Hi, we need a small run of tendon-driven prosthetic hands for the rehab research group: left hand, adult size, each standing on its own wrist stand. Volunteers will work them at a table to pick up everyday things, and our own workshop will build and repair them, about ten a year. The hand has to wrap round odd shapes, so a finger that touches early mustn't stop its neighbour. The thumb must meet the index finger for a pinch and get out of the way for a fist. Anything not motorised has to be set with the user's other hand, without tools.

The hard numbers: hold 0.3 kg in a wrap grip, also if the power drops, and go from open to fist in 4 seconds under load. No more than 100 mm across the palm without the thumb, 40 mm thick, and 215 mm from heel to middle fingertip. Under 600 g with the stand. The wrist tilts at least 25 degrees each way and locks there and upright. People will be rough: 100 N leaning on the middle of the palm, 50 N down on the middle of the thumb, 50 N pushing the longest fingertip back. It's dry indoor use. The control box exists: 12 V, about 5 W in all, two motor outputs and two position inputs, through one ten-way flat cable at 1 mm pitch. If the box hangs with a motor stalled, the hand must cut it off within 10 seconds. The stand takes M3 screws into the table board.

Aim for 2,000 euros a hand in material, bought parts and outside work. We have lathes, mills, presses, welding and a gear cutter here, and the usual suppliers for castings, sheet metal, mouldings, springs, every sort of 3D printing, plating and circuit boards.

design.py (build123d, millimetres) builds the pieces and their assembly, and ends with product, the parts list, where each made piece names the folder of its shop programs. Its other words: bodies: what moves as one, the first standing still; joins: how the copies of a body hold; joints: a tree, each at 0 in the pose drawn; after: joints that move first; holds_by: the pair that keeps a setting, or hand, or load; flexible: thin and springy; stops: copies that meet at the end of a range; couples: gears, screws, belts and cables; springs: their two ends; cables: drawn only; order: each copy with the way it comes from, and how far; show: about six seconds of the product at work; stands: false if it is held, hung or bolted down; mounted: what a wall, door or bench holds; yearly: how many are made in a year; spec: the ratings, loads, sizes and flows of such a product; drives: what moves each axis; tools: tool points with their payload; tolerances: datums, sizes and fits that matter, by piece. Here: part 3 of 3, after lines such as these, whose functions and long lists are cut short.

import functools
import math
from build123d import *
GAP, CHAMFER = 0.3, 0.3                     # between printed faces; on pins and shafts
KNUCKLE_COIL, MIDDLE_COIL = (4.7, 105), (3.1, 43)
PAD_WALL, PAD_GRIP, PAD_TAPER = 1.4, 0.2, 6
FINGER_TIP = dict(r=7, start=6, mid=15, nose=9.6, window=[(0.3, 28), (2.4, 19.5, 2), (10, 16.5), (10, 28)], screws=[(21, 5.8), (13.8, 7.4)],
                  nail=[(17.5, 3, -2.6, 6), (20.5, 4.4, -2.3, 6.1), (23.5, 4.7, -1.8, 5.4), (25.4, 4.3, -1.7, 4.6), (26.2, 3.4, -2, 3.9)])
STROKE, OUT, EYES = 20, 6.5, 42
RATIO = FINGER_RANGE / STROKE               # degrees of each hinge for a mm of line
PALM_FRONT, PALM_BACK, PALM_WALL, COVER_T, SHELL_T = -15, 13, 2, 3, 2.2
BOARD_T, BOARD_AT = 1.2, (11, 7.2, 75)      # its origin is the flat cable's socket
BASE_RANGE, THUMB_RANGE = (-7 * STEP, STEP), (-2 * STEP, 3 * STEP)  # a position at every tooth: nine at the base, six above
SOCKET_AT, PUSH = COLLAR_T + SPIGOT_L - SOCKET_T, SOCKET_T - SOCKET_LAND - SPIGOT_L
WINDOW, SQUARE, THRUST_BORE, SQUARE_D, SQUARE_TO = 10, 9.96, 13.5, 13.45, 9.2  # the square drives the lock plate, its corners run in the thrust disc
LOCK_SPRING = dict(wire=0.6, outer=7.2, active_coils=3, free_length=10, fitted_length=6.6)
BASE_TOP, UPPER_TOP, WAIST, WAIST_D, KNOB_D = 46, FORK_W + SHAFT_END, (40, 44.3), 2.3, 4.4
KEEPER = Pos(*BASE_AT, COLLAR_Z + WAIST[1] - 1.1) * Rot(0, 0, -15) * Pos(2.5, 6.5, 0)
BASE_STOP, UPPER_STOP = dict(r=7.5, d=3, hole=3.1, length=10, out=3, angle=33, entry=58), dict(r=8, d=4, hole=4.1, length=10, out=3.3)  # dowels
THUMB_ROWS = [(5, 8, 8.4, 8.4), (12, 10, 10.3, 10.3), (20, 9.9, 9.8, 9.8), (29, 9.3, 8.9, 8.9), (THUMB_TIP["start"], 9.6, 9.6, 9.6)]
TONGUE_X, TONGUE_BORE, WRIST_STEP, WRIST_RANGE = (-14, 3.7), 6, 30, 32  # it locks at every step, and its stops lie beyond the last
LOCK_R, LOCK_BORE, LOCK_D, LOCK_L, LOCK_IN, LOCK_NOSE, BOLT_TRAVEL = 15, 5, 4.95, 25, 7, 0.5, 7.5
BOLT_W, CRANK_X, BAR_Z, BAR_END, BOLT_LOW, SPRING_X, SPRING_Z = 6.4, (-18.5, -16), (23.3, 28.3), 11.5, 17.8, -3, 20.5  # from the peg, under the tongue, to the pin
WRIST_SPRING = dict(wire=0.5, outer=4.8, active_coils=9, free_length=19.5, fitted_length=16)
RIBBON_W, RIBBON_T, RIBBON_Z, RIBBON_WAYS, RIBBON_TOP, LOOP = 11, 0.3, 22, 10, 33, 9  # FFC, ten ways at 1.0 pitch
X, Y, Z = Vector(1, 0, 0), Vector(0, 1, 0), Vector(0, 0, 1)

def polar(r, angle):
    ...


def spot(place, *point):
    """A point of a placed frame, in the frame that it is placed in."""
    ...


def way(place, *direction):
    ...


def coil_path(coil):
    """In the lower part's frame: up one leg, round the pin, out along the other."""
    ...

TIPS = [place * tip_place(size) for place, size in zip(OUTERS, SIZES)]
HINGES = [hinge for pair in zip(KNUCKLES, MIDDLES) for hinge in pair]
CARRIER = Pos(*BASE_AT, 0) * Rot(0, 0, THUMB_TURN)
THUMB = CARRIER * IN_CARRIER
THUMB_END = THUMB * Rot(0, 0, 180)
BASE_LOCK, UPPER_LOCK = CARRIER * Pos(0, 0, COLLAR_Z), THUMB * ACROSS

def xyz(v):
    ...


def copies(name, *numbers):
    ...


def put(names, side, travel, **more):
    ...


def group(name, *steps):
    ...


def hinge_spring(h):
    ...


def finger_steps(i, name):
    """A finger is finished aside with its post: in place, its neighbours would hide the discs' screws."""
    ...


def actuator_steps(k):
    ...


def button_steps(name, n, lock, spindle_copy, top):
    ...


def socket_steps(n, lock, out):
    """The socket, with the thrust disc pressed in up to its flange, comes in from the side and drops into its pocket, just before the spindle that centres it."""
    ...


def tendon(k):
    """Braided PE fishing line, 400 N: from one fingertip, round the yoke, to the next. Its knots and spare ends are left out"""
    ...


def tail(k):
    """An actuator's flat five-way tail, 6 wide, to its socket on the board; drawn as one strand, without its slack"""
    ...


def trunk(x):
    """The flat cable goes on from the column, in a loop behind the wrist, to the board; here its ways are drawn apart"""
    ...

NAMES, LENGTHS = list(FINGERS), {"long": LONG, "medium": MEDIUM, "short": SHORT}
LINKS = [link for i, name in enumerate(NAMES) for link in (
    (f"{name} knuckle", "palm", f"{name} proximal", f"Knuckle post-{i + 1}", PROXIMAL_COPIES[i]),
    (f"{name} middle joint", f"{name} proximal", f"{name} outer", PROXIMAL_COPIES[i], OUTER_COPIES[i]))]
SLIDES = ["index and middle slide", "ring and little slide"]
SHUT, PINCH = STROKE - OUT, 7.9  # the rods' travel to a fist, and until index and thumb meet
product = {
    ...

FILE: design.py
    # One line pulls both hinges of two fingers, and the springs open them; 19.4 of the rod's 20 mm shut a finger, and the rest is left for the line's stretch.
    "couples": [{"follows": link[0], "drive": SLIDES[h // 4], "ratio": RATIO, "cable": True} for h, link in enumerate(LINKS)],
    # Each yoke is pinned to its rod's eye by a screw in shear. 40 N at 6 mm/s, 10 mm/s free.
    # Each end of a line takes 17 to 23 N, and the springs 3 to 6 of that. The index pinches with 2 N, and needs a friction of 0.3 to stay on the thumb.
    # Unpowered, the lead screw holds 35 N, and each pad of the fist keeps 2 N.
    "drives": [{"joint": name, "by": [f"Actuator case-{k + 1}", f"Actuator rod-{k + 1}"], "rated": 40, "peak": 50, "speed": 10} for k, name in enumerate(SLIDES)],
    "tools": [{"on": f"Finger pad-{i + 1}", "at": xyz(spot(tip, 0, -FINGER_TIP["r"] - PAD_WALL, FINGER_TIP["mid"])), "payload_kg": 0.3 / 4} for i, tip in enumerate(TIPS)],
    "springs": [
        *({"copy": hinge_spring(h), "from": [link[1], xyz(spot(HINGES[h], *path @ 0))], "to": [link[2], xyz(spot(HINGES[h], *path @ 1))]}
          for h, (link, path) in enumerate(zip(LINKS, [coil_path(KNUCKLE_COIL), coil_path(MIDDLE_COIL)] * 4))),
        {"copy": "Wrist spring-1", "from": ["stand", [SPRING_X + WRIST_SPRING["fitted_length"], 0, SPRING_Z]], "to": ["wrist bolt", [SPRING_X, 0, SPRING_Z]]},
        *({"copy": f"Lock spring-{n}", "from": [seat, xyz(spot(lock, 0, 0, SQUARE_TO + LOCK_SPRING["fitted_length"]))], "to": [button, xyz(spot(lock, 0, 0, SQUARE_TO))]}
          for n, lock, seat, button in ((1, BASE_LOCK, "carrier", "base button"), (2, UPPER_LOCK, "thumb", "upper button"))),
    ],
    # Supply and control lie in the receiver, outside the hand, at the far end of the flat cable. Its drivers stop when both buttons, or neither, are pressed.
    # 12 V, 0.42 A at most (the receiver's 10 W converter and one H-bridge each), K2, 0.15 ohm -> J2, J3 -> tail -> motor, 0.21 A at stall.
    # Every grasp ends in a stall: the receiver has to switch off when a wiper stands still for half a second, and the lead screw holds.
    # If it doesn't, the board's timer opens both relays after 4 to 6 s, whatever the current: a stroke takes 3.3 s, and a stalled motor gets 15 J at most. It resets when the bridges rest low.
    # 3.3 V, 2 mA (the receiver's regulator): ways 3, 5 and 6, 8 -> J1 -> J2, J3 -> tail -> potentiometer; its wiper returns through an RC filter on way 4 or 7.
    "cables": [tendon(0), tendon(1), tail(0), tail(1), *(trunk(BOARD_AT[0] + k - (RIBBON_WAYS - 1) / 2) for k in range(RIBBON_WAYS))],

    # The lines are threaded and knotted, with the rods in, before the board goes in; they are set at the fingertips, with the pads rolled back.
    # The flat cable and the tails are plugged in before the cover goes on. The steps list only the flat cable's outer end
    "order": [
        {"put": ["Wrist column-1"]}, put(copies("Insert", 1, 2, 3), -X, 25), put("Wrist spring-1", -X, 26),
        group("wrist lock", {"put": ["Wrist pin-1"]}, put("Link dowel-1", -Z, 10), put("Wrist bolt-1", -Z, 12)), put("@wrist lock", -X, 35),
        put("Wrist cheek-1", -X, 32), put(copies("Cheek screw", 1, 2), -X, 20),
        group("hand", {"put": ["Palm body-1"]}, put(copies("Insert", 4, 5, 6, 7), Y, 25),
              {"put": ["Base stop dowel-1"], "path": [[0, 0, -BASE_STOP["length"]], [0, -30, 0]]},
              *(step for i, name in enumerate(NAMES) for step in finger_steps(i, name)),
              *actuator_steps(0), *actuator_steps(1),
              put("Junction board-1", Y, 15), put(copies("Board screw", 1, 2), Y, 15),
              group("shell", {"put": ["Palm shell-1"]}, put(copies("Insert", 8, 9), Y, 30)), put("@shell", -Y, 40),
              group("cover", {"put": ["Back cover-1"]}, put("Cable pad-2", -Y, 8)), put("@cover", Y, 10), put(copies("Shell screw", 1, 2), Y, 35), put(copies("Cover screw", 1, 2), Y, 12),
              group("thumb", {"put": ["Thumb carrier-1"]},
                    group("thumb body", {"put": ["Thumb-1"]}, put("Thumb sleeve-1", way(THUMB, 0, 0, 1), 30), put(copies("Nail screw", 9, 10), way(THUMB_END, 0, 1, 0), 10),
                          put("Lock plate-2", way(THUMB, -1, 0, 0), 8)),
                    *socket_steps(2, UPPER_LOCK, way(THUMB, 0, 0, 1)), put("@thumb body", way(THUMB, 0, 0, 1), 30),
                    *button_steps("upper button", 2, UPPER_LOCK, "Upper spindle-1", UPPER_TOP), put("Clip-1", way(UPPER_LOCK, -1, 0, 0), 12),
                    put("Upper stop dowel-1", way(THUMB, 1, 0, 0), 12), put("Lock plate-1", -Z, 8)),
              *socket_steps(1, BASE_LOCK, -X), put("@thumb", way(CARRIER, *polar(-1, BASE_STOP["entry"]), 0), 45),
              *button_steps("base button", 1, BASE_LOCK, "Base spindle-1", BASE_TOP), put("Small screw-3", way(KEEPER, 0, 1, 0), 30)),
        put("@hand", Z, 30, aside={name: [BOLT_TRAVEL, 0, 0] for name in ("Wrist bolt-1", "Link dowel-1", "Wrist pin-1")}),
        put("Wrist sleeve-1", -X, 32), put("Wrist screw, thread lock-1", -X, 36),
        put("Flat cable-1", Y, 10), group("clamp", {"put": ["Cable clamp-1"]}, put("Cable pad-1", -Y, 8)), put("@clamp", Y, 10), put(copies("Small screw", 1, 2), Y, 12),
    ],
    "show": [
        {"move": {name: -OUT for name in SLIDES}, "seconds": 0.7}, {"move": {name: PINCH for name in SLIDES}, "seconds": 1.5}, {"move": {name: 0 for name in SLIDES}, "seconds": 0.8},
        {"move": {"base release": PUSH, "upper release": PUSH, "wrist release": BOLT_TRAVEL}, "seconds": 0.3},
        {"move": {"thumb base": BASE_RANGE[0], "thumb": THUMB_RANGE[1], "wrist": -WRIST_STEP}, "seconds": 1},
        {"move": {"base release": 0, "upper release": 0, "wrist release": 0}, "seconds": 0.3},
        {"move": {name: SHUT for name in SLIDES}, "seconds": 1.4},
    ],
    # The foot has two holes to screw it to a socket or bench; unscrewed it stands on level ground, and tips forward at 5 degrees.
    "stands": False, "mounted": ["Wrist column-1"],
    # The loads are a lean on the palm, a knock on the thumb, and a push on the longest finger's pad, which its stops take.
    "spec": {"grams": 520, "volts": 12, "watts": 5,
             "loads": [{"on": "Palm shell-1", "newtons": 100, "way": [0, 1, 0], "at": [0, PALM_FRONT - GAP - SHELL_T, 113]},
                       {"on": "Thumb-1", "newtons": 50, "way": [0, 0, -1], "at": xyz(spot(THUMB, 0, THUMB_ROWS[3][2], THUMB_ROWS[3][0]))},
                       {"on": "Finger outer long-1", "newtons": 50, "way": xyz(way(TIPS[1], 0, 1, 0)), "at": xyz(spot(TIPS[1], 0, -FINGER_TIP["r"], FINGER_TIP["mid"]))}]},
}
